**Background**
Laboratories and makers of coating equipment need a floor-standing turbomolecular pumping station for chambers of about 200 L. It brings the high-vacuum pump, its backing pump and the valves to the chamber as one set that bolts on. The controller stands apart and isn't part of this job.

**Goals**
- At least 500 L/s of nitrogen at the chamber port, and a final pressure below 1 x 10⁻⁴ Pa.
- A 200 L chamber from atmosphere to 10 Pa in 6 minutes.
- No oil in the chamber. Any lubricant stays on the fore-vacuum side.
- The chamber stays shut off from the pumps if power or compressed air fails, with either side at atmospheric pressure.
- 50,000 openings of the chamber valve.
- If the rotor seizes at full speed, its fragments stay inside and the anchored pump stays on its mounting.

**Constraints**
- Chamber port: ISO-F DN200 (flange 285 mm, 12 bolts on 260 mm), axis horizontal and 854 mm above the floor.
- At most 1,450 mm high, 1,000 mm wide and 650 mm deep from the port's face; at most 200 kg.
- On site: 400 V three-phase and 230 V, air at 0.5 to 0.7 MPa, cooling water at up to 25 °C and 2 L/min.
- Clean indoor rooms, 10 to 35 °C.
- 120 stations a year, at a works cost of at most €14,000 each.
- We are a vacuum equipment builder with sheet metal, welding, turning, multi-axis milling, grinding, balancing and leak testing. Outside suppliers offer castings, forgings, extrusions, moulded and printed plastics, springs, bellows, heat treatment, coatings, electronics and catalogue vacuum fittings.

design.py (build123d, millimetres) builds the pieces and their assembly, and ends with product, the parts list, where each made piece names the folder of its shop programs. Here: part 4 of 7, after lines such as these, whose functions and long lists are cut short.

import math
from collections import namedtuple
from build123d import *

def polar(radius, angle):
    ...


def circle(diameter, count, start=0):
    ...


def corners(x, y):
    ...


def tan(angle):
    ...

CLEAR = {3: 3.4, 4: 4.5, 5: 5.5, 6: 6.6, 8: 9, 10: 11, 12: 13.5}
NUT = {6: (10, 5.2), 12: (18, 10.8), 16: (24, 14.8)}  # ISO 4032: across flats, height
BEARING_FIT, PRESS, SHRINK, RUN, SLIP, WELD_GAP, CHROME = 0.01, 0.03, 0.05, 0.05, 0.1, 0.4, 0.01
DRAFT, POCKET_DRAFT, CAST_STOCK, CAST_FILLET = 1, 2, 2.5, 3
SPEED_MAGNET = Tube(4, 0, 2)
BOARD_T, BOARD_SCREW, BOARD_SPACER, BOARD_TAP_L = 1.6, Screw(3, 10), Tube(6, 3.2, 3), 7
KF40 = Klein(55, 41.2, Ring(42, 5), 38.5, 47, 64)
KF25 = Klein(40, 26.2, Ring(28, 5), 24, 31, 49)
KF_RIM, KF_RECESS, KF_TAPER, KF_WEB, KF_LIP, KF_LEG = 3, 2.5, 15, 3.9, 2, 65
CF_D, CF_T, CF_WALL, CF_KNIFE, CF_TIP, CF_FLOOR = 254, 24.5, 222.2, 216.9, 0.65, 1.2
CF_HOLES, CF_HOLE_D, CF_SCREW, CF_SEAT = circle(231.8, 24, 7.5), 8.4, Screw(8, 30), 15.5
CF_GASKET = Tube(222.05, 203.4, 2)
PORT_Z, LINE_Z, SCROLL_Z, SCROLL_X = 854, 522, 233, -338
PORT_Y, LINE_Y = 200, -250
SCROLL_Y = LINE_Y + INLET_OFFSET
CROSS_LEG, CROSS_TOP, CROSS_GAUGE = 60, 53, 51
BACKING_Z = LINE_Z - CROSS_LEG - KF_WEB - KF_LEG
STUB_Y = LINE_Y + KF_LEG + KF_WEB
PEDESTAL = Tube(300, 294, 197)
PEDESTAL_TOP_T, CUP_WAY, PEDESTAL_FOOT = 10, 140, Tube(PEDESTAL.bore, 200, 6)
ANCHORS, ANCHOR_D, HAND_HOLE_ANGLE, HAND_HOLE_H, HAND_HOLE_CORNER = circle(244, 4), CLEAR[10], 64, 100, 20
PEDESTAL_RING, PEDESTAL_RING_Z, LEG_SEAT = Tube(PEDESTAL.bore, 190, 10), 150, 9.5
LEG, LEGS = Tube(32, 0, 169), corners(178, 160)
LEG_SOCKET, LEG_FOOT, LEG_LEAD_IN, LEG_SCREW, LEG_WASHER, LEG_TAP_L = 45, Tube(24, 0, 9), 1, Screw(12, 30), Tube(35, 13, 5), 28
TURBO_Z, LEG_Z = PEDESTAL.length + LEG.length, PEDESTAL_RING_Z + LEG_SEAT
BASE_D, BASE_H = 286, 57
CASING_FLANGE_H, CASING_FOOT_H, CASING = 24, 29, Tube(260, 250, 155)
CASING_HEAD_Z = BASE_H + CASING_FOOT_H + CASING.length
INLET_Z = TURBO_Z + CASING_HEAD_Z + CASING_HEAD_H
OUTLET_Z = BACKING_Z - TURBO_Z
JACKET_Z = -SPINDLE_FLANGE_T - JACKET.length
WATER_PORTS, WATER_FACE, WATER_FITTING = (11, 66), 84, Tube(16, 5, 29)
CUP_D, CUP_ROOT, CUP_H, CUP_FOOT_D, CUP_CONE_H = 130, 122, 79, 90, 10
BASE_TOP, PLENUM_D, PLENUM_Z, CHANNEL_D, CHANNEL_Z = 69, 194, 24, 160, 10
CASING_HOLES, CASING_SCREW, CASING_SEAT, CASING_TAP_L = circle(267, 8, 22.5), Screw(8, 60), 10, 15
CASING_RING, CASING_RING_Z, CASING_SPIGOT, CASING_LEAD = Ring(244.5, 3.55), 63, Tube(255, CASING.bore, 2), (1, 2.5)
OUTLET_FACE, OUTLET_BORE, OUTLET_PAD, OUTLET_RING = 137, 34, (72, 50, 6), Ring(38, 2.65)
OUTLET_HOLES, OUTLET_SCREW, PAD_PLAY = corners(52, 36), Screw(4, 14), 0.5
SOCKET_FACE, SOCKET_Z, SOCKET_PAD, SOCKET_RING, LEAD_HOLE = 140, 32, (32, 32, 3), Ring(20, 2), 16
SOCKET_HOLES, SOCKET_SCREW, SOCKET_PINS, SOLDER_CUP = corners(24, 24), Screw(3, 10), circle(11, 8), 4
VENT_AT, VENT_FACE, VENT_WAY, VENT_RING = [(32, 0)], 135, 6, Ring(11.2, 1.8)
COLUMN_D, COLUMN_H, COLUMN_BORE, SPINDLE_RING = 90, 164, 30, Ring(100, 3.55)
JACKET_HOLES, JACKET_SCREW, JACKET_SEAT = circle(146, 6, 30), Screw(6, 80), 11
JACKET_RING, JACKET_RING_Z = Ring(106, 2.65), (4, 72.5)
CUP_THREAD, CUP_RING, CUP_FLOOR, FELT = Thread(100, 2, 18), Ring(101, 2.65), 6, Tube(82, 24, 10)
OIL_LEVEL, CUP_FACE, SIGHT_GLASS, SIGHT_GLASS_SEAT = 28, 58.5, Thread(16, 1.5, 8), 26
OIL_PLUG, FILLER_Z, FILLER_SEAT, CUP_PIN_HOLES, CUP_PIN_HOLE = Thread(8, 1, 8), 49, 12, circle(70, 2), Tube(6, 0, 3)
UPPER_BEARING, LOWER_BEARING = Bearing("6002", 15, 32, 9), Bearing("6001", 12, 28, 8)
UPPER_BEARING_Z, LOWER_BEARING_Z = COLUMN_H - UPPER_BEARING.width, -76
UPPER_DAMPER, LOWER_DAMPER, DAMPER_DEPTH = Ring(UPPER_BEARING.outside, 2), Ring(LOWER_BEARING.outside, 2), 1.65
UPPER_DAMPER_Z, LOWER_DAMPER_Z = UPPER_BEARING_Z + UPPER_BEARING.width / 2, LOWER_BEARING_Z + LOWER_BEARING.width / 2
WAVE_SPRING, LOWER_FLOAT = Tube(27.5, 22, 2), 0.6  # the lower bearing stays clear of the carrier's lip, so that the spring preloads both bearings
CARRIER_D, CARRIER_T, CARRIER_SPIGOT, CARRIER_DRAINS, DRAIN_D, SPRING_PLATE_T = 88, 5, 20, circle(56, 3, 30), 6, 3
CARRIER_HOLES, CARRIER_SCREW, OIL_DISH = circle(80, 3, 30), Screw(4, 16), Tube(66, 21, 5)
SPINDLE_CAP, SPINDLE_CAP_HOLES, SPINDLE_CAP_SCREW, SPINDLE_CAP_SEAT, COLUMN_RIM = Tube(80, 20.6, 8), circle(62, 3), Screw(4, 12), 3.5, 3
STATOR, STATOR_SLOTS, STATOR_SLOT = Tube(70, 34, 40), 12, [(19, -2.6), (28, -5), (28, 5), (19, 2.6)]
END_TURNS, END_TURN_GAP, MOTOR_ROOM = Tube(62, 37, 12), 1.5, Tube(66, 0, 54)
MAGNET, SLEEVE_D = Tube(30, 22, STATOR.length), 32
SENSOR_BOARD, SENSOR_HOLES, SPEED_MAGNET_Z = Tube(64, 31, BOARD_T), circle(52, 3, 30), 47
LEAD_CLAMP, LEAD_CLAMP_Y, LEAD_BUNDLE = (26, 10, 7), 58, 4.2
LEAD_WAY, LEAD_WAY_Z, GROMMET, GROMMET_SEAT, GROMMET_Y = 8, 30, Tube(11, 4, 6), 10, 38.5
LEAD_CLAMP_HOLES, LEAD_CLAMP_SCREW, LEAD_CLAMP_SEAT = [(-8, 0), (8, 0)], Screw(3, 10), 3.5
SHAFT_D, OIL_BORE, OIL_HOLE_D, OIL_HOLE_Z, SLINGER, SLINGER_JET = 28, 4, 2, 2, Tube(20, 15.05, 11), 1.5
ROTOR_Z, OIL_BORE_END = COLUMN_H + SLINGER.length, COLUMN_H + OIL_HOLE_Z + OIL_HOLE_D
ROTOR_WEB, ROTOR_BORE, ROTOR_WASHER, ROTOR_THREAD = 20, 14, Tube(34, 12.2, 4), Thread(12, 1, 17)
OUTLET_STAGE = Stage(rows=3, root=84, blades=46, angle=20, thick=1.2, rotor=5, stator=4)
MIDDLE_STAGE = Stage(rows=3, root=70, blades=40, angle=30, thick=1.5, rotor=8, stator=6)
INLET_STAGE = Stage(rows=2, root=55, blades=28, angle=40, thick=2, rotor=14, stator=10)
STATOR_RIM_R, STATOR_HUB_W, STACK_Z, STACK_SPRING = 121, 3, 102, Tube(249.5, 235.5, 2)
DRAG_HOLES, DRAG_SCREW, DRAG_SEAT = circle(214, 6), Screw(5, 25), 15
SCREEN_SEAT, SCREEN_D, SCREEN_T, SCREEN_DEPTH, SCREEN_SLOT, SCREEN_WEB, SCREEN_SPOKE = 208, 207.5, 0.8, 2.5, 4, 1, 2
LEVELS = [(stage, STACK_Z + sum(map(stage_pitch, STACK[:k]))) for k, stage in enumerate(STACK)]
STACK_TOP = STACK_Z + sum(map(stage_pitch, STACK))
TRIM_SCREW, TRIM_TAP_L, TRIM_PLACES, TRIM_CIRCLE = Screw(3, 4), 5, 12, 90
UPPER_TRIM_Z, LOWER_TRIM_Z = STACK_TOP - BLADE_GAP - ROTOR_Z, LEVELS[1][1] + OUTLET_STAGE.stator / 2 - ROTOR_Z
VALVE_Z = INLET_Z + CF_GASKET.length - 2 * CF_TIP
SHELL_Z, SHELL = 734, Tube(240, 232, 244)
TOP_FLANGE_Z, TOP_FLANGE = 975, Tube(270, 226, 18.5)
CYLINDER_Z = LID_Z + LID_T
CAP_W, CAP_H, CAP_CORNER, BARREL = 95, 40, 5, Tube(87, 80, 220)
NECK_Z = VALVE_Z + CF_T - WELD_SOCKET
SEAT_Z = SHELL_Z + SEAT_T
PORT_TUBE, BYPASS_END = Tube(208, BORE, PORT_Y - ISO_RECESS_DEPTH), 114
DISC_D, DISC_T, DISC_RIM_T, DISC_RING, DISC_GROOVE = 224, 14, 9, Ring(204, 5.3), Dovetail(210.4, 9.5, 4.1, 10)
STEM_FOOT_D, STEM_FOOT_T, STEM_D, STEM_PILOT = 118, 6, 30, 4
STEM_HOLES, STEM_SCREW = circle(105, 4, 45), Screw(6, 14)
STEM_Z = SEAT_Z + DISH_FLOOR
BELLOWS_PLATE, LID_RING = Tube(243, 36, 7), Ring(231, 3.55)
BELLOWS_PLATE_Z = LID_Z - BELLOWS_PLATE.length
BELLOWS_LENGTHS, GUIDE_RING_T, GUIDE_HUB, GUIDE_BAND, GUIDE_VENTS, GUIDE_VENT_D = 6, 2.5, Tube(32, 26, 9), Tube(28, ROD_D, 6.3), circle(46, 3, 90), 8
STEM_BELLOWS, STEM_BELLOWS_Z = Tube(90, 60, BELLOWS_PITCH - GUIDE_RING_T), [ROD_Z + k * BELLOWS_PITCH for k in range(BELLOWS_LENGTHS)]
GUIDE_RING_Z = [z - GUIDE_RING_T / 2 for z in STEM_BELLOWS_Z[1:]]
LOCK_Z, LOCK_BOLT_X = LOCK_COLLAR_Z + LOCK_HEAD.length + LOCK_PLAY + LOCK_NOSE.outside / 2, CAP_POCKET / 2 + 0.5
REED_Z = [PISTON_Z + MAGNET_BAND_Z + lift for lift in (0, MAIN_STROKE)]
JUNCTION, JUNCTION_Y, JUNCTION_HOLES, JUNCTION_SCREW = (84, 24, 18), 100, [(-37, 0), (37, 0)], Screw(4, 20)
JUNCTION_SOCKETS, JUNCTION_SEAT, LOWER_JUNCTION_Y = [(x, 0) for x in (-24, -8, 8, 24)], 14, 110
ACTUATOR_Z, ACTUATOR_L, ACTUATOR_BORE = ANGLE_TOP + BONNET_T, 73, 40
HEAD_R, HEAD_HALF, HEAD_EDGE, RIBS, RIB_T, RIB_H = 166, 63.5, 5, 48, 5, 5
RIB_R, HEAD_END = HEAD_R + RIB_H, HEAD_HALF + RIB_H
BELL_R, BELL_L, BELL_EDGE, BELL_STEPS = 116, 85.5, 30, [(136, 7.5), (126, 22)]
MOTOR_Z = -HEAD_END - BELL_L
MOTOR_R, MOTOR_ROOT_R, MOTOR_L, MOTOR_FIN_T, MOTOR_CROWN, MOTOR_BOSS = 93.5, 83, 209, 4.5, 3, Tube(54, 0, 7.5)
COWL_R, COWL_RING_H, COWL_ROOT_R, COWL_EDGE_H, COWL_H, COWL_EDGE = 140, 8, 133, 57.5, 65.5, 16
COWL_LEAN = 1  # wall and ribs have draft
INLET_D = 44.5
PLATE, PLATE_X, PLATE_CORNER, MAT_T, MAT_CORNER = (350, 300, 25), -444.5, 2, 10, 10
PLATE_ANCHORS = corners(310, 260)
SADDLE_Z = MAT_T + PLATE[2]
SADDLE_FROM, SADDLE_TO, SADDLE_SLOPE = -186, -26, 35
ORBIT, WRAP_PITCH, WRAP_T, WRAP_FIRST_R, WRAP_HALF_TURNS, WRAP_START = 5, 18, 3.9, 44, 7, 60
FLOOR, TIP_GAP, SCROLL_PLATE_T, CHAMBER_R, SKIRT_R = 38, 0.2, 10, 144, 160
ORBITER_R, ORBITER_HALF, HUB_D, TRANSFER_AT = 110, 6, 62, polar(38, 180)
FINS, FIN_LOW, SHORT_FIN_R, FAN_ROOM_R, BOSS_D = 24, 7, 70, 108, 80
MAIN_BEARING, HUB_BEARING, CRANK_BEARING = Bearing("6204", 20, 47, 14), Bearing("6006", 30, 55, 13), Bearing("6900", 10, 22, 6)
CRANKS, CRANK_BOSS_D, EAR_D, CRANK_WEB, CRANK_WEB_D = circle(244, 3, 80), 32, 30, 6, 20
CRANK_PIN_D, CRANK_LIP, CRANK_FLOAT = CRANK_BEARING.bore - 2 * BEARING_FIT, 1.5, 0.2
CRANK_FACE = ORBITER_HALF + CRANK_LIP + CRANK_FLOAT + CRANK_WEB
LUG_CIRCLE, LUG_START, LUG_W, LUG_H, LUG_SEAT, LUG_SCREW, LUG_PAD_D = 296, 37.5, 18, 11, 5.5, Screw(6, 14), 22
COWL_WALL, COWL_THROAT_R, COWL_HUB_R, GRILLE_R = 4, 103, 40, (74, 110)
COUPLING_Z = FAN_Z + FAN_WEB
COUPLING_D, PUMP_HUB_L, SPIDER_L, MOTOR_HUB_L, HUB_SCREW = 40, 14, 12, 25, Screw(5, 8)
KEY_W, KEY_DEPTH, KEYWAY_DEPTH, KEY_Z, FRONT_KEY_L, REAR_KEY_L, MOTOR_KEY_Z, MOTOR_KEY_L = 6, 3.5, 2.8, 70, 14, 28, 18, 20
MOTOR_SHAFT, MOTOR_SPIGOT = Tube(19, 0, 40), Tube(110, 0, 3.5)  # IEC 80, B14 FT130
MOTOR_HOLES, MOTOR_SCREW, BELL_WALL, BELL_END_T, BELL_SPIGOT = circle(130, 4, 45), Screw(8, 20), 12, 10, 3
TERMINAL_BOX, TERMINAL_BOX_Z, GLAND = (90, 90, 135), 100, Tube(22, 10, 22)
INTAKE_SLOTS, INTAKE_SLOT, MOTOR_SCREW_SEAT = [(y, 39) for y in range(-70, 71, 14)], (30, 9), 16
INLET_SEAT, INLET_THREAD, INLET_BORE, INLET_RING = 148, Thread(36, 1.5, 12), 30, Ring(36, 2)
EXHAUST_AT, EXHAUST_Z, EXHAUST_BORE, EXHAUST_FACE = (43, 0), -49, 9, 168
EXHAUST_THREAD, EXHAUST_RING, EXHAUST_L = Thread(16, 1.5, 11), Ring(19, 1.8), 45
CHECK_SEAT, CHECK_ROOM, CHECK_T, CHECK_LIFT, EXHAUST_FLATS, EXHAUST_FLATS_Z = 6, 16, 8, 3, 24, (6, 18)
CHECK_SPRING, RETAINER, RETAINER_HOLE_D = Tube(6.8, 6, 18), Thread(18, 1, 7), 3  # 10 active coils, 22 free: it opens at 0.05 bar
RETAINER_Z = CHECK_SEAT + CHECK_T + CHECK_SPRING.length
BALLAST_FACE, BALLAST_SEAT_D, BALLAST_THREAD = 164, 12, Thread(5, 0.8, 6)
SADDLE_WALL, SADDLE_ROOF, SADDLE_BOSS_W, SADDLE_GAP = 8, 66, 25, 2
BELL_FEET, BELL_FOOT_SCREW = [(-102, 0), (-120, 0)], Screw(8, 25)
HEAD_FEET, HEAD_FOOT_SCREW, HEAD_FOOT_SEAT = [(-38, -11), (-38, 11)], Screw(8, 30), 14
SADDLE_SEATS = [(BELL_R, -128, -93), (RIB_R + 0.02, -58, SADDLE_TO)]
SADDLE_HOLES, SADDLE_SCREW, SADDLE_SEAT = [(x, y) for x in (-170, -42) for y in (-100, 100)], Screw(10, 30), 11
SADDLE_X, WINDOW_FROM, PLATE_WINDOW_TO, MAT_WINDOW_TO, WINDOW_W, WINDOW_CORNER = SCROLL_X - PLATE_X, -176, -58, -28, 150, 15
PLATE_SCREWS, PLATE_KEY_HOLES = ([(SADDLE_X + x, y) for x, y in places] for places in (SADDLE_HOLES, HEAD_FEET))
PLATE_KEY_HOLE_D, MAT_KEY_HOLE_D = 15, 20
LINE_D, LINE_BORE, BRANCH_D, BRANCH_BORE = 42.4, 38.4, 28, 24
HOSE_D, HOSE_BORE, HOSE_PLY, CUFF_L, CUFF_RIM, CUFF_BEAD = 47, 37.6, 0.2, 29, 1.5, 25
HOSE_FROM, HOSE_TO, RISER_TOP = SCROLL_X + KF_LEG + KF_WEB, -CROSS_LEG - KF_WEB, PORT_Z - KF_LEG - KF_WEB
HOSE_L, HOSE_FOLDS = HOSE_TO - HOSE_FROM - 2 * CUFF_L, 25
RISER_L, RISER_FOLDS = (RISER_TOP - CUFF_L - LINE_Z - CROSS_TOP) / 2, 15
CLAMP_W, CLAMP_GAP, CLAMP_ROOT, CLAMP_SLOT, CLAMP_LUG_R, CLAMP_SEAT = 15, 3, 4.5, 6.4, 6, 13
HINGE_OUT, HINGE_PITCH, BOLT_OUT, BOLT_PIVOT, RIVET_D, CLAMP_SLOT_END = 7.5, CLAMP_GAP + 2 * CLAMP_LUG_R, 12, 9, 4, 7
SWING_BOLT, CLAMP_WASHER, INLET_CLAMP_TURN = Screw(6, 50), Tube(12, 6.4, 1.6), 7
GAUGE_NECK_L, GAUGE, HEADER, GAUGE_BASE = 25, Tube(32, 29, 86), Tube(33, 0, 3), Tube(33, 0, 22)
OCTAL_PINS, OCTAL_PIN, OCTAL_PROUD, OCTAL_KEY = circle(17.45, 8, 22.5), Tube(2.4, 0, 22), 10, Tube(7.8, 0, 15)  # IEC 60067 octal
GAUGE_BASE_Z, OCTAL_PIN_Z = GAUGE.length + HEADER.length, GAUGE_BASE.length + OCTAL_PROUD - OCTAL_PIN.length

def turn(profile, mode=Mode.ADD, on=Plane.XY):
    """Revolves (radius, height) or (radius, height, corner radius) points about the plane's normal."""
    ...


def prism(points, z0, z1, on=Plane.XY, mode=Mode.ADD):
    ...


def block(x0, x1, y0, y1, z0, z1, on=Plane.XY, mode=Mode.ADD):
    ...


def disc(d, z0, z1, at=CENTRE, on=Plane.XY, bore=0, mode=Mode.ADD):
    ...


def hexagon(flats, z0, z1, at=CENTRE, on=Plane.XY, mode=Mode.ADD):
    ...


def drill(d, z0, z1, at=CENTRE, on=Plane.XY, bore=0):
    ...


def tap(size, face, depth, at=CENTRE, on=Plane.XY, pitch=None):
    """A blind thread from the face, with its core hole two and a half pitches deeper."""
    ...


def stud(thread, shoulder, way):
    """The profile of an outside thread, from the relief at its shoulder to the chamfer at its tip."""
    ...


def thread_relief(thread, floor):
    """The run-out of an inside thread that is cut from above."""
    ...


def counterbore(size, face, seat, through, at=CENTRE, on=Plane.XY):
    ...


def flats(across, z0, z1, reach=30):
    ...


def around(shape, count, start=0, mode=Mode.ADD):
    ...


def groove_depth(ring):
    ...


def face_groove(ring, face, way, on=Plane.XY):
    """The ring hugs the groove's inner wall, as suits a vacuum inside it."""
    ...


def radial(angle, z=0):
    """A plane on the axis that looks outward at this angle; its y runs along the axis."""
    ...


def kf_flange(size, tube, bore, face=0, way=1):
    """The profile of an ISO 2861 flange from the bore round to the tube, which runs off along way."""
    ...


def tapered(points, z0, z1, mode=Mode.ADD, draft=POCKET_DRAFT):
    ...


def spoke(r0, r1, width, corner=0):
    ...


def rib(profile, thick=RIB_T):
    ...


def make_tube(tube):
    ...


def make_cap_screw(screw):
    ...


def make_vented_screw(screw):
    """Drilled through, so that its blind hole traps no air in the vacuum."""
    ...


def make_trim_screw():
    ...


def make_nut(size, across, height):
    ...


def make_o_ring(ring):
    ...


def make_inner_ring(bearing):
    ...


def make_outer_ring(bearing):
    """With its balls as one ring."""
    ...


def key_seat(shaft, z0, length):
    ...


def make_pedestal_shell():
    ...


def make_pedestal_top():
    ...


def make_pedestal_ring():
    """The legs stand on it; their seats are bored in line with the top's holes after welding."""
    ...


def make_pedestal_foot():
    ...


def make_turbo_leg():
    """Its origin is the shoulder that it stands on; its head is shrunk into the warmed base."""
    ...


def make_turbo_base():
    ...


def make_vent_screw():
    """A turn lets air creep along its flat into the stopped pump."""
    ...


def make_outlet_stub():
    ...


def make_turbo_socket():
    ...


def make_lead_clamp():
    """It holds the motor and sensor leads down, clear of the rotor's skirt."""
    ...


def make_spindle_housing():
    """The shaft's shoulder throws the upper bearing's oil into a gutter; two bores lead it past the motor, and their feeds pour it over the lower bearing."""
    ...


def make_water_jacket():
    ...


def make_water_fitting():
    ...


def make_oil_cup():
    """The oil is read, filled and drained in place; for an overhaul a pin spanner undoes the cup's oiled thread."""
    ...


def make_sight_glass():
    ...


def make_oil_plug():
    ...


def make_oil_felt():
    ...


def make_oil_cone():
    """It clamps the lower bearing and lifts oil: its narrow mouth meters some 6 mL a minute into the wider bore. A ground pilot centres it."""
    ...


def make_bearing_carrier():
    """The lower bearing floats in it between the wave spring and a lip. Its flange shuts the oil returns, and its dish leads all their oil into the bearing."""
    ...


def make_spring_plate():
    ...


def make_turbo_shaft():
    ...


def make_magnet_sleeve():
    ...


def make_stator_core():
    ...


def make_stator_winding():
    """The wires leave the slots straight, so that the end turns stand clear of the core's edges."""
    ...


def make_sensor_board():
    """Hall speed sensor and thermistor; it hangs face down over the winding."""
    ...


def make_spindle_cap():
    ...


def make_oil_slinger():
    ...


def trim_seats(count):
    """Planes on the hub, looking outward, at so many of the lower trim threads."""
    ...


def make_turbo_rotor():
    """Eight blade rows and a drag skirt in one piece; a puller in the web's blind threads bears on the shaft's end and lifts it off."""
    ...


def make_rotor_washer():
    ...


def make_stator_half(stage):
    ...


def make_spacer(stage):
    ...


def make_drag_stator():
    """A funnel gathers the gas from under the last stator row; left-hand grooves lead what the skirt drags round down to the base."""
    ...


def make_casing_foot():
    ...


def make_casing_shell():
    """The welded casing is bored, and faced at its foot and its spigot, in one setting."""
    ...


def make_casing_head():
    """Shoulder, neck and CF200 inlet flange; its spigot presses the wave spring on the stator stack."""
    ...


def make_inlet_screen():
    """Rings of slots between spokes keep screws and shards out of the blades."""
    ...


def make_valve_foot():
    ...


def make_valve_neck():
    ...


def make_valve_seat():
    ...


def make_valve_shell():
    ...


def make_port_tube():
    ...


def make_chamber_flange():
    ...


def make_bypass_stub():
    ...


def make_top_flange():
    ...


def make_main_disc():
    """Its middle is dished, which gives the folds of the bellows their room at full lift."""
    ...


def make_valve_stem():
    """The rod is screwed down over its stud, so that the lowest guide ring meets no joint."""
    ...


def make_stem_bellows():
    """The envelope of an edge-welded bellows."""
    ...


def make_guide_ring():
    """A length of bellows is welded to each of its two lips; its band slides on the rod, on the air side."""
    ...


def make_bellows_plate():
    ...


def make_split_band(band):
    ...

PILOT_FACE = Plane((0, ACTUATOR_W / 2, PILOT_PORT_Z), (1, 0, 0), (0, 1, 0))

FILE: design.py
def make_motor_case():
    """Its origin is on the mounting face; the body lies toward -z and the terminal box at the rear."""
    tail, rear = -MOTOR_L - MOTOR_BOSS.length, radial(0, -TERMINAL_BOX_Z)
    with BuildPart() as piece:
        turn([(0, 0), (MOTOR_ROOT_R, 0), (MOTOR_ROOT_R, -MOTOR_L - 1), (MOTOR_BOSS.outside / 2, -MOTOR_L - MOTOR_CROWN), (MOTOR_BOSS.outside / 2, tail, 3), (0, tail)])
        around(rib([(MOTOR_ROOT_R - 2, 0), (MOTOR_R, 0), (MOTOR_R, -MOTOR_L, 5), (MOTOR_ROOT_R - 2, -MOTOR_L)], MOTOR_FIN_T), RIBS)
        disc(MOTOR_SPIGOT.outside - 0.02, 0, MOTOR_SPIGOT.length)
        prism([(x, y, 8) for x, y in corners(*TERMINAL_BOX[:2])], 60, TERMINAL_BOX[2], rear)
        hexagon(GLAND.outside + 2, TERMINAL_BOX[2], TERMINAL_BOX[2] + 6, on=rear)
        disc(GLAND.outside, TERMINAL_BOX[2], TERMINAL_BOX[2] + GLAND.length, on=rear, bore=GLAND.bore)
        drill(MOTOR_SHAFT.outside + 0.1, -60, MOTOR_SPIGOT.length)
        drill(MOTOR_SCREW.size, -14, 0, MOTOR_HOLES)
    return piece.part


def make_motor_shaft():
    with BuildPart() as piece:
        disc(MOTOR_SHAFT.outside, -60, MOTOR_SHAFT.length)
        key_seat(MOTOR_SHAFT.outside, MOTOR_KEY_Z, MOTOR_KEY_L)
    return piece.part


def lugs():
    """Four feet that reach between a scroll's fins."""
    around(tapered(spoke(FAN_ROOM_R + 14, LUG_CIRCLE / 2 + 8, LUG_W, 6), 0, -LUG_H - CAST_STOCK, Mode.PRIVATE, DRAFT), 4, LUG_START)


def lug_holes():
    drill(2 * SKIRT_R, -LUG_H, -LUG_H - CAST_STOCK)
    counterbore(LUG_SCREW.size, 0, -LUG_SEAT, -LUG_H, circle(LUG_CIRCLE, 4, LUG_START))


def intake_slots():
    with BuildSketch() as sketch:
        with Locations(*INTAKE_SLOTS):
            SlotOverall(*INTAKE_SLOT, rotation=90)
    return sketch.sketch


def bell_inside(z0):
    """The cast inside of the coupling housing, from its end wall down to z0."""
    roof, r = BELL_L - BELL_END_T - 2, BELL_R - BELL_WALL
    return [(r - roof * tan(POCKET_DRAFT), roof, BELL_EDGE - BELL_END_T), (r - z0 * tan(POCKET_DRAFT), z0)]


def make_coupling_housing():
    """Its origin is on the flange that faces the head; z runs toward the motor and y points down."""
    (flange_r, flange_h), (step_r, step_h) = BELL_STEPS
    spigot, seat = FAN_ROOM_R - RUN, BELL_L - BELL_END_T
    with BuildPart() as piece:
        turn([(spigot, -BELL_SPIGOT), (spigot, 0), (flange_r, 0), (flange_r, flange_h), (step_r, flange_h), (step_r, step_h), (BELL_R, step_h),
              (BELL_R, BELL_L, BELL_EDGE), (MOTOR_SPIGOT.outside / 2, BELL_L), (MOTOR_SPIGOT.outside / 2, seat - 2), *bell_inside(-BELL_SPIGOT)])
        lugs()
        lug_holes()
        drill(MOTOR_SCREW_SEAT, 0, seat, MOTOR_HOLES)
        drill(CLEAR[MOTOR_SCREW.size], seat, BELL_L, MOTOR_HOLES)
        drill(BELL_FOOT_SCREW.size, 0, BELL_R, [(y, -x - HEAD_END) for x, y in BELL_FEET], radial(90))
        extrude(radial(0) * intake_slots(), BELL_R, mode=Mode.SUBTRACT)  # the rear fan's intake
    return piece.part


def crown(radius, depth=0):
    """A point that lies this deep under the cone of the cowl's ribs."""
    return radius, COWL_H - (COWL_H - COWL_EDGE_H) * radius / COWL_R - depth


def cowl_inside(depth):
    """The room in the cowl, from the axis round to its ring, at this depth under the grooves between the ribs."""
    r = COWL_ROOT_R - depth
    return [crown(0, 1 + depth), crown(COWL_HUB_R, 1 + depth), (*crown(r - COWL_LEAN, RIB_H + depth), COWL_EDGE - depth), (r, COWL_WALL + 1, CAST_FILLET)]


def cowl_casting():
    """Air enters between the ribs where they bridge the crown, and the throat rings the fan."""
    under, foot, (inner, outer) = -BELL_SPIGOT - CAST_STOCK, COWL_RING_H - 1, GRILLE_R
    with BuildPart() as cowl_rib:
        tapered(spoke(COWL_HUB_R / 2, COWL_R + CAST_STOCK, RIB_T + COWL_LEAN), foot, COWL_H, draft=DRAFT)
        turn([*cowl_inside(COWL_WALL)[1:3], (COWL_ROOT_R - 1, foot), (COWL_R - 0.3, foot), (*crown(COWL_R - 0.3 - COWL_LEAN), 2 * RIB_H), crown(COWL_HUB_R - 1, 0.3)], Mode.INTERSECT)
    with BuildPart() as casting:
        turn([(COWL_THROAT_R, COWL_WALL + 1), (COWL_THROAT_R + 0.5, under), (FAN_ROOM_R + CAST_STOCK, under), (FAN_ROOM_R + 3 * CAST_STOCK, -CAST_STOCK), (COWL_R - 0.2, -CAST_STOCK),
              (COWL_R, 0), (COWL_R - 0.2, COWL_RING_H), (COWL_ROOT_R, COWL_RING_H, CAST_FILLET), (*crown(COWL_ROOT_R - COWL_LEAN, RIB_H), COWL_EDGE),
              crown(COWL_HUB_R + 2, 1), crown(COWL_HUB_R), crown(0), *cowl_inside(COWL_WALL)])
        turn([(inner - 1, COWL_H), (outer + 1, COWL_H), (outer, COWL_EDGE_H - COWL_EDGE), (inner, COWL_EDGE_H - COWL_EDGE)], Mode.SUBTRACT)
        around(cowl_rib.part, RIBS)
        lugs()
    return casting.part


def make_fan_cowl():
    """Its origin is on the flange that faces the head."""
    with BuildPart() as piece:
        add(cowl_casting())
        drill(2 * SKIRT_R, 0, -2 * LUG_H, bore=2 * (FAN_ROOM_R - SLIP))
        drill(2 * FAN_ROOM_R, -BELL_SPIGOT, -LUG_H)
        lugs()
        lug_holes()
    return piece.part


def make_inlet_tube():
    face = LINE_Z - KF_LEG - KF_WEB - SCROLL_Z - INLET_SEAT
    with BuildPart() as piece:
        turn([*kf_flange(KF40, INLET_D, INLET_BORE, face, -1), (INLET_D / 2, 0), *stud(INLET_THREAD, 0, -1), (INLET_BORE / 2, -INLET_THREAD.length)])
    return piece.part


def make_exhaust_body():
    with BuildPart() as piece:
        turn([*kf_flange(KF25, BRANCH_D, RETAINER.d, EXHAUST_L, -1), (BRANCH_D / 2, 0), *stud(EXHAUST_THREAD, 0, -1),
              (EXHAUST_BORE / 2, -EXHAUST_THREAD.length), (EXHAUST_BORE / 2, CHECK_SEAT), (CHECK_ROOM / 2, CHECK_SEAT), (CHECK_ROOM / 2, RETAINER_Z), (RETAINER.d / 2, RETAINER_Z)])
        face_groove(EXHAUST_RING, 0, 1)
        thread_relief(RETAINER, RETAINER_Z)
        flats(EXHAUST_FLATS, *EXHAUST_FLATS_Z)
    return piece.part


def make_check_poppet():
    with BuildPart() as piece:
        disc(CHECK_ROOM - 0.2, 0, CHECK_T)
        around(block(5.7, CHECK_ROOM, -6, 6, 0, CHECK_T, mode=Mode.PRIVATE), 3, mode=Mode.SUBTRACT)
        disc(CHECK_SPRING.bore - 0.5, CHECK_T, CHECK_T + CHECK_SPRING.length - CHECK_LIFT)
    return piece.part


def make_check_spring():
    return make_tube(CHECK_SPRING)


def make_check_retainer():
    with BuildPart() as piece:
        disc(RETAINER.d, 0, RETAINER.length)
        chamfer(piece.edges().filter_by(GeomType.CIRCLE), 0.5)
        drill(RETAINER_HOLE_D, 0, RETAINER.length, circle(12.2, 8))
    return piece.part


def make_ballast_valve():
    with BuildPart() as piece:
        disc(BALLAST_THREAD.d, -BALLAST_THREAD.length, 0)
        disc(9, 0, 24)
        hexagon(11, 9, 17)
        disc(12, 24, 32)
        drill(2, -BALLAST_THREAD.length, 12)
    return piece.part


SADDLE_AXIS = Plane((0, 0, SCROLL_Z - SADDLE_Z), (0, 1, 0), (1, 0, 0))


def saddle_wedge(inset):
    """Its flanks lean toward the shaft."""
    height = SADDLE_AXIS.origin.Z
    foot, lean = height * tan(SADDLE_SLOPE) - inset / math.cos(math.radians(SADDLE_SLOPE)) - 2, height * tan(DRAFT)
    flank = [(foot + 0.2, -CAST_STOCK), (foot, 3)]
    prism([*flank, (0, 3 + foot / tan(SADDLE_SLOPE)), *[(-y, z) for y, z in reversed(flank)]], SADDLE_FROM, SADDLE_TO, Plane.YZ)
    ends = [(SADDLE_FROM + inset + lean, height), (SADDLE_FROM + inset, -CAST_STOCK), (SADDLE_TO - inset, -CAST_STOCK), (SADDLE_TO - inset - lean, height)]
    prism(ends, -height, height, Plane.XZ, Mode.INTERSECT)  # the ends have draft

def saddle_body():
    """As cast, and solid; its roof steps down under the pump."""
    (flange_r, flange_h), (step_r, step_h) = BELL_STEPS
    (bell, bell_from, bell_to), (head, head_from, _) = SADDLE_SEATS
    gap, flange = SADDLE_GAP, -HEAD_END - flange_h - SADDLE_GAP
    with BuildPart() as body:
        saddle_wedge(0)
        turn([(0, SADDLE_FROM), (MOTOR_R + gap, SADDLE_FROM), (MOTOR_R + gap, MOTOR_Z - gap - 1), (bell + gap, MOTOR_Z - gap, 18), (bell + gap, bell_from - gap),
              (bell - CAST_STOCK, bell_from + CAST_STOCK), (bell - CAST_STOCK, bell_to - 0.5), (step_r + gap, -HEAD_END - step_h - gap, gap), (step_r + gap, flange - 0.5),
              (flange_r + gap, flange, gap), (flange_r + gap, -HEAD_END - gap - 1.5), (head + gap, -HEAD_END - gap, 6), (head + gap, head_from - gap),
              (head - CAST_STOCK, head_from + CAST_STOCK), (head - CAST_STOCK, SADDLE_TO), (0, SADDLE_TO)], Mode.SUBTRACT, SADDLE_AXIS)
    return body.part


def saddle_core():
    (flange_r, flange_h), _ = BELL_STEPS
    (bell, _, bell_to), (head, _, _) = SADDLE_SEATS
    roof, flange, r, below = SADDLE_GAP + SADDLE_WALL, -HEAD_END - flange_h - SADDLE_GAP, SADDLE_BOSS_W / 2, -CAST_STOCK - 1
    with BuildPart() as core:
        saddle_wedge(SADDLE_WALL)
        turn([(0, SADDLE_FROM), (MOTOR_R + roof, SADDLE_FROM), (MOTOR_R + roof, MOTOR_Z - 12, CAST_FILLET), (bell + roof, MOTOR_Z - 8, 20),
              (bell + roof, bell_to - 12, CAST_FILLET), (flange_r + roof, flange - 3, 16), (head + roof, flange, SADDLE_WALL),
              (head + roof, SADDLE_TO), (0, SADDLE_TO)], Mode.SUBTRACT, SADDLE_AXIS)
        for x, y in SADDLE_HOLES:
            inner = y - math.copysign(r, y)
            tapered([(x - r, inner, 8), (x + r, inner, 8), (x + r, 2 * y), (x - r, 2 * y)], SADDLE_ROOF, below, Mode.SUBTRACT)
        for feet, foot in ((BELL_FEET, SADDLE_ROOF - CAST_STOCK), (HEAD_FEET, below)):
            (x0, y0), (x1, y1) = sorted(feet)
            tapered([(x0 - r, y0 - r, 8), (x1 + r, y0 - r, 8), (x1 + r, y1 + r, 8), (x0 - r, y1 + r, 8)], foot + 30, foot, Mode.SUBTRACT)
    return core.part


def make_saddle():
    """A box that is open below; its origin is on its underside, under the middle of the head."""
    with BuildPart() as piece:
        add(saddle_body())
        add(saddle_core(), mode=Mode.SUBTRACT)
        split(bisect_by=Plane.XY)
        for radius, start, end in SADDLE_SEATS:
            drill(2 * radius, start - 1, end + 1, on=SADDLE_AXIS)
        counterbore(BELL_FOOT_SCREW.size, 0, SADDLE_ROOF, SCROLL_Z, BELL_FEET)
        counterbore(HEAD_FOOT_SCREW.size, 0, HEAD_FOOT_SEAT, SCROLL_Z, HEAD_FEET)
        tap(SADDLE_SCREW.size, 0, 18, SADDLE_HOLES)
    return piece.part


def service_window(to):
    return [(SADDLE_X + (WINDOW_FROM + to) / 2 + x, y, WINDOW_CORNER) for x, y in corners(to - WINDOW_FROM, WINDOW_W)]


def make_base_plate():
    with BuildPart() as piece:
        prism([(x, y, PLATE_CORNER) for x, y in corners(*PLATE[:2])], 0, PLATE[2])
        counterbore(SADDLE_SCREW.size, 0, SADDLE_SEAT, PLATE[2], PLATE_SCREWS)
        prism(service_window(PLATE_WINDOW_TO), 0, PLATE[2], mode=Mode.SUBTRACT)
        drill(PLATE_KEY_HOLE_D, 0, PLATE[2], PLATE_KEY_HOLES)
        drill(ANCHOR_D, 0, PLATE[2], PLATE_ANCHORS)
    return piece.part


def make_base_mat():
    with BuildPart() as piece:
        prism([(x, y, MAT_CORNER) for x, y in corners(*PLATE[:2])], 0, MAT_T)
        prism(service_window(MAT_WINDOW_TO), 0, MAT_T, mode=Mode.SUBTRACT)
        drill(MAT_KEY_HOLE_D, 0, MAT_T, PLATE_SCREWS)
        drill(ANCHOR_D, 0, MAT_T, PLATE_ANCHORS)
    return piece.part


# ======== Foreline

def weld_rim(end):
    return [(LINE_D / 2, end - CUFF_RIM), (HOSE_D / 2, end - CUFF_RIM), (HOSE_D / 2, end), (LINE_BORE / 2, end)]


def make_cross_run():
    with BuildPart() as piece:
        turn([*kf_flange(KF40, LINE_D, LINE_BORE, -CROSS_LEG), *weld_rim(CROSS_TOP)])
        prism([(0, 0), (-LINE_D, LINE_D), (-LINE_D, -LINE_D)], -LINE_D, LINE_D, Plane.XZ, Mode.SUBTRACT)
        drill(BRANCH_BORE, 0, LINE_D, on=radial(0))
    return piece.part


def make_cross_branch():
    with BuildPart() as piece:
        turn([*kf_flange(KF40, LINE_D, LINE_BORE), (LINE_D / 2, CROSS_LEG + 1), (LINE_BORE / 2, CROSS_LEG + 1)])
        for side in (1, -1):
            split(bisect_by=Plane((0, 0, CROSS_LEG), z_dir=(0, side, 1)), keep=Keep.BOTTOM)
    return piece.part


def make_gauge_branch():
    with BuildPart() as piece:
        turn([*kf_flange(KF25, BRANCH_D, BRANCH_BORE), (BRANCH_D / 2, CROSS_GAUGE), (BRANCH_BORE / 2, CROSS_GAUGE)])
        drill(LINE_D, -LINE_D, LINE_D, on=radial(90, CROSS_GAUGE))
    return piece.part


def make_hose_cuff():
    """The welding jig grips it between its bead and its rim."""
    with BuildPart() as piece:
        turn([*kf_flange(KF40, LINE_D, LINE_BORE), *weld_rim(CUFF_L)])
        disc(HOSE_D, CUFF_BEAD - CUFF_RIM, CUFF_BEAD, bore=LINE_BORE)
    return piece.part


def make_hose(length, folds):
    """The envelope of a formed bellows, notched at each fold; it begins and ends on a crest."""
    pitch = length / folds
    with BuildPart() as piece:
        disc(HOSE_D, 0, length, bore=HOSE_BORE)
        for k in range(folds):
            turn([(HOSE_D / 2, (k + 0.37) * pitch), (HOSE_D / 2 - 1.5, (k + 0.5) * pitch), (HOSE_D / 2, (k + 0.63) * pitch)], Mode.SUBTRACT)
    return piece.part


def make_foreline_bellows():
    return make_hose(HOSE_L, HOSE_FOLDS)


def make_bypass_bellows():
    return make_hose(RISER_L, RISER_FOLDS)


def make_centring_ring(size):
    with BuildPart() as piece:
        disc(size.recess - 0.2, -KF_WEB / 2 - KF_LIP, KF_WEB / 2 + KF_LIP, bore=size.ring_bore)
        disc(size.ring.bore + 1.5, -KF_WEB / 2, KF_WEB / 2, bore=size.ring_bore)
        Torus((size.ring.bore + size.ring.cord) / 2, size.ring.cord / 2, mode=Mode.SUBTRACT)
    return piece.part


def clamp_half(size, side):
    """The grooved half ring on that side of y = 0, with its hinge lug at -x and its bolt lug at +x."""
    r, gap = size.clamp_outside / 2, CLAMP_GAP / 2
    hinge, bolt = -r - HINGE_OUT, r + BOLT_OUT
    hinge_top, bolt_top = HINGE_PITCH / 2 + CLAMP_LUG_R, CLAMP_SEAT if side > 0 else BOLT_PIVOT + CLAMP_LUG_R
    with BuildSketch() as sketch:
        Circle(r)
        Polygon((hinge - CLAMP_LUG_R, 0), (bolt + CLAMP_LUG_R, 0), (bolt + CLAMP_LUG_R, bolt_top), (0, bolt_top), (0, hinge_top), (hinge - CLAMP_LUG_R, hinge_top), align=None)
        split(bisect_by=Plane.XZ.offset(-gap), keep=Keep.BOTTOM)
        fillet(sketch.vertices().filter_by(lambda v: v.Y > gap + 1 and (side < 0 or v.X < bolt)), 4)
        if side < 0:
            mirror(about=Plane.XZ, mode=Mode.REPLACE)
    extrude(sketch.sketch, CLAMP_W / 2, both=True)
    root, mouth = (size.outside + CLAMP_ROOT) / 2, size.clamp_bore / 2
    flank = [(radius, KF_WEB / 2 + KF_RIM + (size.outside / 2 - radius) * tan(KF_TAPER)) for radius in (mouth, root)]
    groove = [(0, CLAMP_W), (mouth, CLAMP_W), *flank]
    turn(groove + [(radius, -z) for radius, z in reversed(groove)], Mode.SUBTRACT)
    for slot in (hinge - CLAMP_SLOT_END, bolt + CLAMP_SLOT_END):
        prism([(slot + x, z, 1.5) for x, z in corners(4 * CLAMP_SLOT_END, CLAMP_SLOT)], -r, r, Plane.XZ, Mode.SUBTRACT)
    drill(RIVET_D + SLIP, -CLAMP_W, CLAMP_W, [(x, y) for x, y in clamp_rivets(size) if y * side > 0])


def clamp_rivets(size):
    r = size.clamp_outside / 2
    return [(-r - HINGE_OUT, HINGE_PITCH / 2), (-r - HINGE_OUT, -HINGE_PITCH / 2), (r + BOLT_OUT, -BOLT_PIVOT)]


def make_fork_half(size):
    with BuildPart() as piece:
        clamp_half(size, 1)
    return piece.part


def make_pivot_half(size):
    with BuildPart() as piece:
        clamp_half(size, -1)
    return piece.part


def make_clamp_link():
    with BuildPart() as piece:
        with BuildSketch():
            SlotCenterToCenter(HINGE_PITCH, 2 * CLAMP_LUG_R, rotation=90)
        extrude(amount=3, both=True)
        drill(RIVET_D + SLIP, -CLAMP_W, CLAMP_W, circle(HINGE_PITCH, 2, 90))
    return piece.part


def make_swing_bolt():
    with BuildPart() as piece:
        disc(10, -3.1, 3.1, on=radial(90))
        disc(SWING_BOLT.size, 0, SWING_BOLT.length)
        drill(RIVET_D + SLIP, -4, 4, on=radial(90))
    return piece.part


# ======== Hot-wire gauge

def make_gauge_tube():
    """The envelope of the stock tube, shut by its glass-sealed header."""
    with BuildPart() as piece:
        turn([*kf_flange(KF25, BRANCH_D, BRANCH_BORE), (BRANCH_D / 2, GAUGE_NECK_L), (GAUGE.outside / 2, GAUGE_NECK_L), (GAUGE.outside / 2, GAUGE.length),
              (GAUGE.bore / 2, GAUGE.length), (GAUGE.bore / 2, GAUGE_NECK_L + 2), (BRANCH_BORE / 2, GAUGE_NECK_L + 2)])
        disc(HEADER.outside, GAUGE.length, GAUGE_BASE_Z)
    return piece.part


def make_gauge_base():
    with BuildPart() as piece:
        disc(GAUGE_BASE.outside, 0, GAUGE_BASE.length)
        disc(OCTAL_KEY.outside, GAUGE_BASE.length, GAUGE_BASE.length + OCTAL_KEY.length)
        block(0, OCTAL_KEY.outside / 2 + 1.2, -1, 1, GAUGE_BASE.length, GAUGE_BASE.length + OCTAL_KEY.length)
        drill(OCTAL_PIN.outside, OCTAL_PIN_Z, GAUGE_BASE.length, OCTAL_PINS)
    return piece.part


def make_gauge_pin():
    with BuildPart() as piece:
        disc(OCTAL_PIN.outside, 0, OCTAL_PIN.length)
        chamfer(piece.edges().sort_by(Axis.Z)[-1], 0.2)
    return piece.part


# ======== Where the modules stand

def up(z):
    return Pos(0, 0, z)


def spread(points, z):
    return [Pos(x, y, z) for x, y in points]


def frame(origin, x, y):
    return Plane(origin, x, Vector(*x).cross(Vector(*y)))


UP, DOWN, LEFT, RIGHT, FRONT, REAR = (0, 0, 1), (0, 0, -1), (-1, 0, 0), (1, 0, 0), (0, -1, 0), (0, 1, 0)
FLIP, ABOUT_FACE, ALONG_Y = Rot(180, 0, 0), Rot(0, 180, 0), Rot(-90, 0, 0)
ANGLE_VALVES = [frame((0, LINE_Y, PORT_Z), RIGHT, UP), frame((0, LINE_Y, BACKING_Z), LEFT, DOWN)]
ISOLATOR = frame((SCROLL_X, LINE_Y, LINE_Z), FRONT, UP)
SCROLL = frame((SCROLL_X, SCROLL_Y, SCROLL_Z), REAR, UP)
EXHAUST = frame((SCROLL_X + EXHAUST_Z, SCROLL_Y + EXHAUST_FACE, SCROLL_Z), UP, RIGHT)
VENT_PORT = Plane(radial(90, TURBO_Z + SOCKET_Z).location * Pos(*VENT_AT[0], VENT_FACE))
END_LOCK = radial(0, LOCK_Z)
GAUGE_PORT = frame((CROSS_GAUGE + KF_WEB, LINE_Y, LINE_Z), REAR, UP)
# each clamp's x points to its bolt, and the bolt along its y
KF40_JOINTS = [frame((0, LINE_Y, RISER_TOP + KF_WEB / 2), REAR, RIGHT),
               frame((0, LINE_Y, LINE_Z - CROSS_LEG - KF_WEB / 2), REAR, RIGHT),
               frame((0, STUB_Y - KF_WEB / 2, PORT_Z), UP, LEFT),
               frame((0, STUB_Y - KF_WEB / 2, BACKING_Z), RIGHT, DOWN),
               frame((HOSE_TO + KF_WEB / 2, LINE_Y, LINE_Z), REAR, DOWN),
               frame((HOSE_FROM - KF_WEB / 2, LINE_Y, LINE_Z), REAR, DOWN),
               frame((SCROLL_X, LINE_Y, LINE_Z - KF_LEG - KF_WEB / 2), (*polar(1, INLET_CLAMP_TURN - 90), 0), (*polar(1, INLET_CLAMP_TURN), 0))]
KF25_JOINT = frame((CROSS_GAUGE + KF_WEB / 2, LINE_Y, LINE_Z), REAR, UP)
CLAMPS = [(joint, KF40) for joint in KF40_JOINTS] + [(KF25_JOINT, KF25)]
# the wiring lies behind the bypass line, under the turbo's base and behind the cylinder
JUNCTIONS = [frame((0, JUNCTION_Y, CYLINDER_Z), RIGHT, REAR), frame((0, LOWER_JUNCTION_Y, TURBO_Z), LEFT, REAR)]
CLIPS = [*[radial(270, z).offset(d / 2) for z, d in ((PORT_Z - 80, SHELL.outside), (INLET_Z - 16, CF_D), (LINE_Z - 25, CASING.outside))],
         *[frame((x, y, TURBO_Z), (*polar(1, way + 90), 0), (*polar(1, way), 0))
           for x, y, way in ((18, -128, 90), (76, -58, 55), (92, 25, 90), (-30, -128, 90), (-76, -58, 125), (-92, 25, 90))]]
CORD_CLIP = radial(110, REED_Z[1] - 90).offset(BARREL.outside / 2)

if __name__ == "__main__":
    turbo, scroll, isolator, exhaust, gauge = up(TURBO_Z), SCROLL.location, ISOLATOR.location, EXHAUST.location, GAUGE_PORT.location
    outlet = turbo * radial(270, OUTLET_Z).offset(OUTLET_FACE).location
    socket = turbo * radial(90, SOCKET_Z).offset(SOCKET_FACE).location
    jacket, sensor_z = turbo * up(JACKET_Z), MOTOR_ROOM.length - BOARD_SPACER.length
    main_pilot = radial(90, CYLINDER_Z + CAP_H / 2).offset(CAP_W / 2).location
    valves = [valve.location for valve in ANGLE_VALVES]
    pilots = [valve * up(ACTUATOR_Z) * PILOT_FACE.location for valve in valves]
    side_port = Pos(0, -KF_LEG, 0) * ALONG_Y
    orbit, sides = scroll * Pos(0, -ORBIT, 0), [Location(), FLIP]
    bell, cowl, motor, saddle = scroll * FLIP * up(HEAD_END), scroll * up(HEAD_END), scroll * up(MOTOR_Z), Pos(SCROLL_X, SCROLL_Y, SADDLE_Z)
    pump_hub, motor_hub = scroll * ABOUT_FACE * up(COUPLING_Z + PUMP_HUB_L), scroll * up(-COUPLING_Z - PUMP_HUB_L - SPIDER_L)
    crank_bearings = [on * Pos(x, y, z + k * CRANK_BEARING.width)
                      for on, z in ((scroll, CRANK_FACE), (orbit, CRANK_LIP - ORBITER_HALF)) for x, y in CRANKS for k in range(2)]
    swing_bolts = [joint.location * Pos(size.clamp_outside / 2 + BOLT_OUT, 0, 0) * ALONG_Y for joint, size in CLAMPS]

    def at(places, piece, on=(Location(),)):
        return [module * place * piece for module in on for place in places]

    def on_shaft(diameter, z, out=0):
        return radial(90, z).offset(diameter / 2 - KEY_DEPTH + out).location

    def stator_places(stage):
        return [turbo * up(z) * Rot(0, 0, 90 * k + half) for k, (kind, z) in enumerate(LEVELS) if kind == stage for half in (0, 180)]

    def spacer_places(stage):
        return [turbo * up(z) for kind, z in LEVELS if kind == stage]

    assembly = Compound(children=[
        up(0) * make_pedestal_shell(),  # Pedestal shell-1
        up(0) * make_pedestal_foot(),  # Pedestal foot-1
        up(PEDESTAL.length - PEDESTAL_TOP_T) * make_pedestal_top(),  # Pedestal top-1
        up(PEDESTAL_RING_Z) * make_pedestal_ring(),  # Pedestal ring-1
        *at(spread(LEGS, PEDESTAL_RING_Z - LEG_WASHER.length), make_tube(LEG_WASHER)),  # Leg washer
        *at(spread(LEGS, PEDESTAL_RING_Z - LEG_WASHER.length), FLIP * make_cap_screw(LEG_SCREW)),  # Leg screw
        *at(spread(LEGS, LEG_Z), make_turbo_leg()),  # Turbo leg

        turbo * make_turbo_base(),  # Turbo base-1
        outlet * make_outlet_stub(),  # Outlet stub-1
        outlet * up(groove_depth(OUTLET_RING) / 2) * make_o_ring(OUTLET_RING),  # Outlet O-ring-1
        *at(spread(OUTLET_HOLES, OUTLET_PAD[2]), make_cap_screw(OUTLET_SCREW), [outlet]),  # Outlet screw
        socket * make_turbo_socket(),  # Turbo socket-1
        socket * up(groove_depth(SOCKET_RING) / 2) * make_o_ring(SOCKET_RING),  # Socket O-ring-1
        *at(spread(SOCKET_HOLES, SOCKET_PAD[2]), make_cap_screw(SOCKET_SCREW), [socket]),  # Socket screw
        VENT_PORT.location * make_vent_screw(),  # Vent screw-1
        VENT_PORT.location * up(-groove_depth(VENT_RING) / 2) * make_o_ring(VENT_RING),  # Vent O-ring-1
        turbo * Pos(0, LEAD_CLAMP_Y, PLENUM_Z) * make_lead_clamp(),  # Lead clamp-1
        *at(spread(LEAD_CLAMP_HOLES, LEAD_CLAMP_SEAT), make_vented_screw(LEAD_CLAMP_SCREW), [turbo * Pos(0, LEAD_CLAMP_Y, PLENUM_Z)]),  # Lead clamp screw
        turbo * make_spindle_housing(),  # Spindle housing-1
        turbo * radial(90, LEAD_WAY_Z).offset(GROMMET_Y).location * make_tube(GROMMET),  # Lead grommet-1
        turbo * up(groove_depth(SPINDLE_RING) / 2) * make_o_ring(SPINDLE_RING),  # Spindle O-ring-1
        jacket * make_water_jacket(),  # Water jacket-1
        *at([jacket * up(z) for z in JACKET_RING_Z], make_o_ring(JACKET_RING)),  # Jacket O-ring
        *at(spread(JACKET_HOLES, JACKET_SEAT), FLIP * make_cap_screw(JACKET_SCREW), [jacket]),  # Jacket screw
        *at([jacket * radial(0, z).offset(WATER_FACE).location for z in WATER_PORTS], make_water_fitting()),  # Water fitting
        jacket * up(-CUP_H) * make_oil_cup(),  # Oil cup-1
        jacket * radial(90, OIL_LEVEL - CUP_H).offset(CUP_FACE).location * make_sight_glass(),  # Sight glass-1
        *at([radial(90, FILLER_Z - CUP_H).offset(CUP_FACE).location, up(-CUP_H) * FLIP], make_oil_plug(), [jacket]),  # Oil plug
        jacket * up(-groove_depth(CUP_RING) / 2) * make_o_ring(CUP_RING),  # Cup O-ring-1
        jacket * up(CUP_FLOOR - CUP_H) * make_oil_felt(),  # Oil felt-1
        jacket * make_bearing_carrier(),  # Bearing carrier-1
        jacket * up(-CARRIER_T) * make_spring_plate(),  # Spring plate-1
        *at(spread(CARRIER_HOLES, -CARRIER_T - SPRING_PLATE_T), FLIP * make_vented_screw(CARRIER_SCREW), [jacket]),  # Carrier screw
        turbo * up(LOWER_BEARING_Z - WAVE_SPRING.length) * make_tube(WAVE_SPRING),  # Wave spring-1
        turbo * up(LOWER_BEARING_Z) * make_inner_ring(LOWER_BEARING),  # Lower bearing inner-1
        turbo * up(LOWER_BEARING_Z) * make_outer_ring(LOWER_BEARING),  # Lower bearing outer-1
        turbo * up(UPPER_BEARING_Z) * make_inner_ring(UPPER_BEARING),  # Upper bearing inner-1
        turbo * up(UPPER_BEARING_Z) * make_outer_ring(UPPER_BEARING),  # Upper bearing outer-1
        turbo * up(LOWER_DAMPER_Z) * make_o_ring(LOWER_DAMPER),  # Lower damper O-ring-1
        turbo * up(UPPER_DAMPER_Z) * make_o_ring(UPPER_DAMPER),  # Upper damper O-ring-1
        turbo * make_turbo_shaft(),  # Turbo shaft-1
        turbo * up(LOWER_BEARING_Z) * make_oil_cone(),  # Oil cone-1
        turbo * up(-MAGNET.length) * make_tube(MAGNET),  # Motor magnet-1
        turbo * up(-MAGNET.length) * make_magnet_sleeve(),  # Magnet sleeve-1
        turbo * up(-STATOR.length) * make_stator_core(),  # Stator core-1
        turbo * up(-STATOR.length) * make_stator_winding(),  # Stator winding-1
        *at([radial(a, SPEED_MAGNET_Z).offset(SHAFT_D / 2 - SPEED_MAGNET.length - 0.2).location for a in (0, 180)], make_tube(SPEED_MAGNET), [turbo]),  # Speed magnet
        turbo * up(sensor_z) * FLIP * make_sensor_board(),  # Sensor board-1
        *at(spread(SENSOR_HOLES, sensor_z), make_tube(BOARD_SPACER), [turbo]),  # Board spacer
        *at(spread(SENSOR_HOLES, sensor_z - BOARD_T), FLIP * make_cap_screw(BOARD_SCREW), [turbo]),  # Board screw
        turbo * up(COLUMN_H) * make_spindle_cap(),  # Spindle cap-1
        *at(spread(SPINDLE_CAP_HOLES, COLUMN_H + SPINDLE_CAP_SEAT), make_vented_screw(SPINDLE_CAP_SCREW), [turbo]),  # Spindle cap screw
        turbo * up(COLUMN_H) * make_oil_slinger(),  # Oil slinger-1
        turbo * up(ROTOR_Z) * make_turbo_rotor(),  # Turbo rotor-1
        *at([*spread(circle(TRIM_CIRCLE, 2), UPPER_TRIM_Z), *[seat.location for seat in trim_seats(2)]], make_trim_screw(), [turbo * up(ROTOR_Z)]),  # Trim screw
        turbo * up(ROTOR_Z + ROTOR_WEB) * make_rotor_washer(),  # Rotor washer-1
        turbo * up(ROTOR_Z + ROTOR_WEB + ROTOR_WASHER.length) * make_nut(ROTOR_THREAD.d, *NUT[ROTOR_THREAD.d]),  # Rotor nut-1
        turbo * up(BASE_TOP) * make_drag_stator(),  # Drag stator-1
        *at(spread(DRAG_HOLES, BASE_TOP + DRAG_SEAT), make_vented_screw(DRAG_SCREW), [turbo]),  # Drag stator screw
        *at(stator_places(OUTLET_STAGE), make_stator_half(OUTLET_STAGE)),  # Outlet stator half
        *at(stator_places(MIDDLE_STAGE), make_stator_half(MIDDLE_STAGE)),  # Middle stator half
        *at(stator_places(INLET_STAGE), make_stator_half(INLET_STAGE)),  # Inlet stator half
        *at(spacer_places(OUTLET_STAGE), make_spacer(OUTLET_STAGE)),  # Outlet spacer
        *at(spacer_places(MIDDLE_STAGE), make_spacer(MIDDLE_STAGE)),  # Middle spacer
        *at(spacer_places(INLET_STAGE), make_spacer(INLET_STAGE)),  # Inlet spacer
        turbo * up(STACK_TOP) * make_tube(STACK_SPRING),  # Stack spring-1
        turbo * up(CASING_RING_Z) * make_o_ring(CASING_RING),  # Casing O-ring-1
        turbo * up(BASE_H) * make_casing_foot(),  # Casing foot-1
        turbo * up(BASE_H + CASING_FOOT_H) * make_casing_shell(),  # Casing shell-1
        turbo * up(CASING_HEAD_Z) * make_casing_head(),  # Casing head-1
        *at(spread(CASING_HOLES, CASING_SEAT), FLIP * make_cap_screw(CASING_SCREW), [turbo]),  # Casing screw
        up(INLET_Z - SCREEN_DEPTH) * make_inlet_screen(),  # Inlet screen-1
        up(INLET_Z - CF_TIP) * make_tube(CF_GASKET),  # Copper gasket-1

        up(VALVE_Z) * make_valve_foot(),  # Valve foot-1
        *at(spread(CF_HOLES, VALVE_Z + CF_SEAT), make_cap_screw(CF_SCREW)),  # Flange screw
        up(NECK_Z) * make_valve_neck(),  # Valve neck-1
        up(SHELL_Z) * make_valve_seat(),  # Valve seat-1
        up(SHELL_Z) * make_valve_shell(),  # Valve shell-1
        radial(270, PORT_Z).offset(-PORT_TUBE.length).location * make_port_tube(),  # Port tube-1
        radial(270, PORT_Z).offset(-PORT_Y).location * make_chamber_flange(),  # Chamber flange-1
        Pos(0, STUB_Y, PORT_Z) * ALONG_Y * make_bypass_stub(),  # Bypass stub-1
        up(TOP_FLANGE_Z) * make_top_flange(),  # Top flange-1
        up(BELLOWS_PLATE_Z - groove_depth(LID_RING) / 2) * make_o_ring(LID_RING),  # Lid O-ring-1
        up(SEAT_Z) * make_main_disc(),  # Main disc-1
        up(SEAT_Z + DISC_GROOVE.depth / 2) * make_o_ring(DISC_RING),  # Main disc O-ring-1
        up(STEM_Z) * make_valve_stem(),  # Valve stem-1

        *at(spread(STEM_HOLES, STEM_Z + STEM_FOOT_T), make_vented_screw(STEM_SCREW)),  # Stem screw
        *at([up(z) for z in STEM_BELLOWS_Z], make_stem_bellows()),  # Stem bellows
        *at([up(z) for z in GUIDE_RING_Z], make_guide_ring()),  # Guide ring
        *at([up(z - GUIDE_BAND.length / 2) for z in GUIDE_RING_Z], make_split_band(GUIDE_BAND)),  # Guide band
        up(BELLOWS_PLATE_Z) * make_bellows_plate(),  # Bellows plate-1
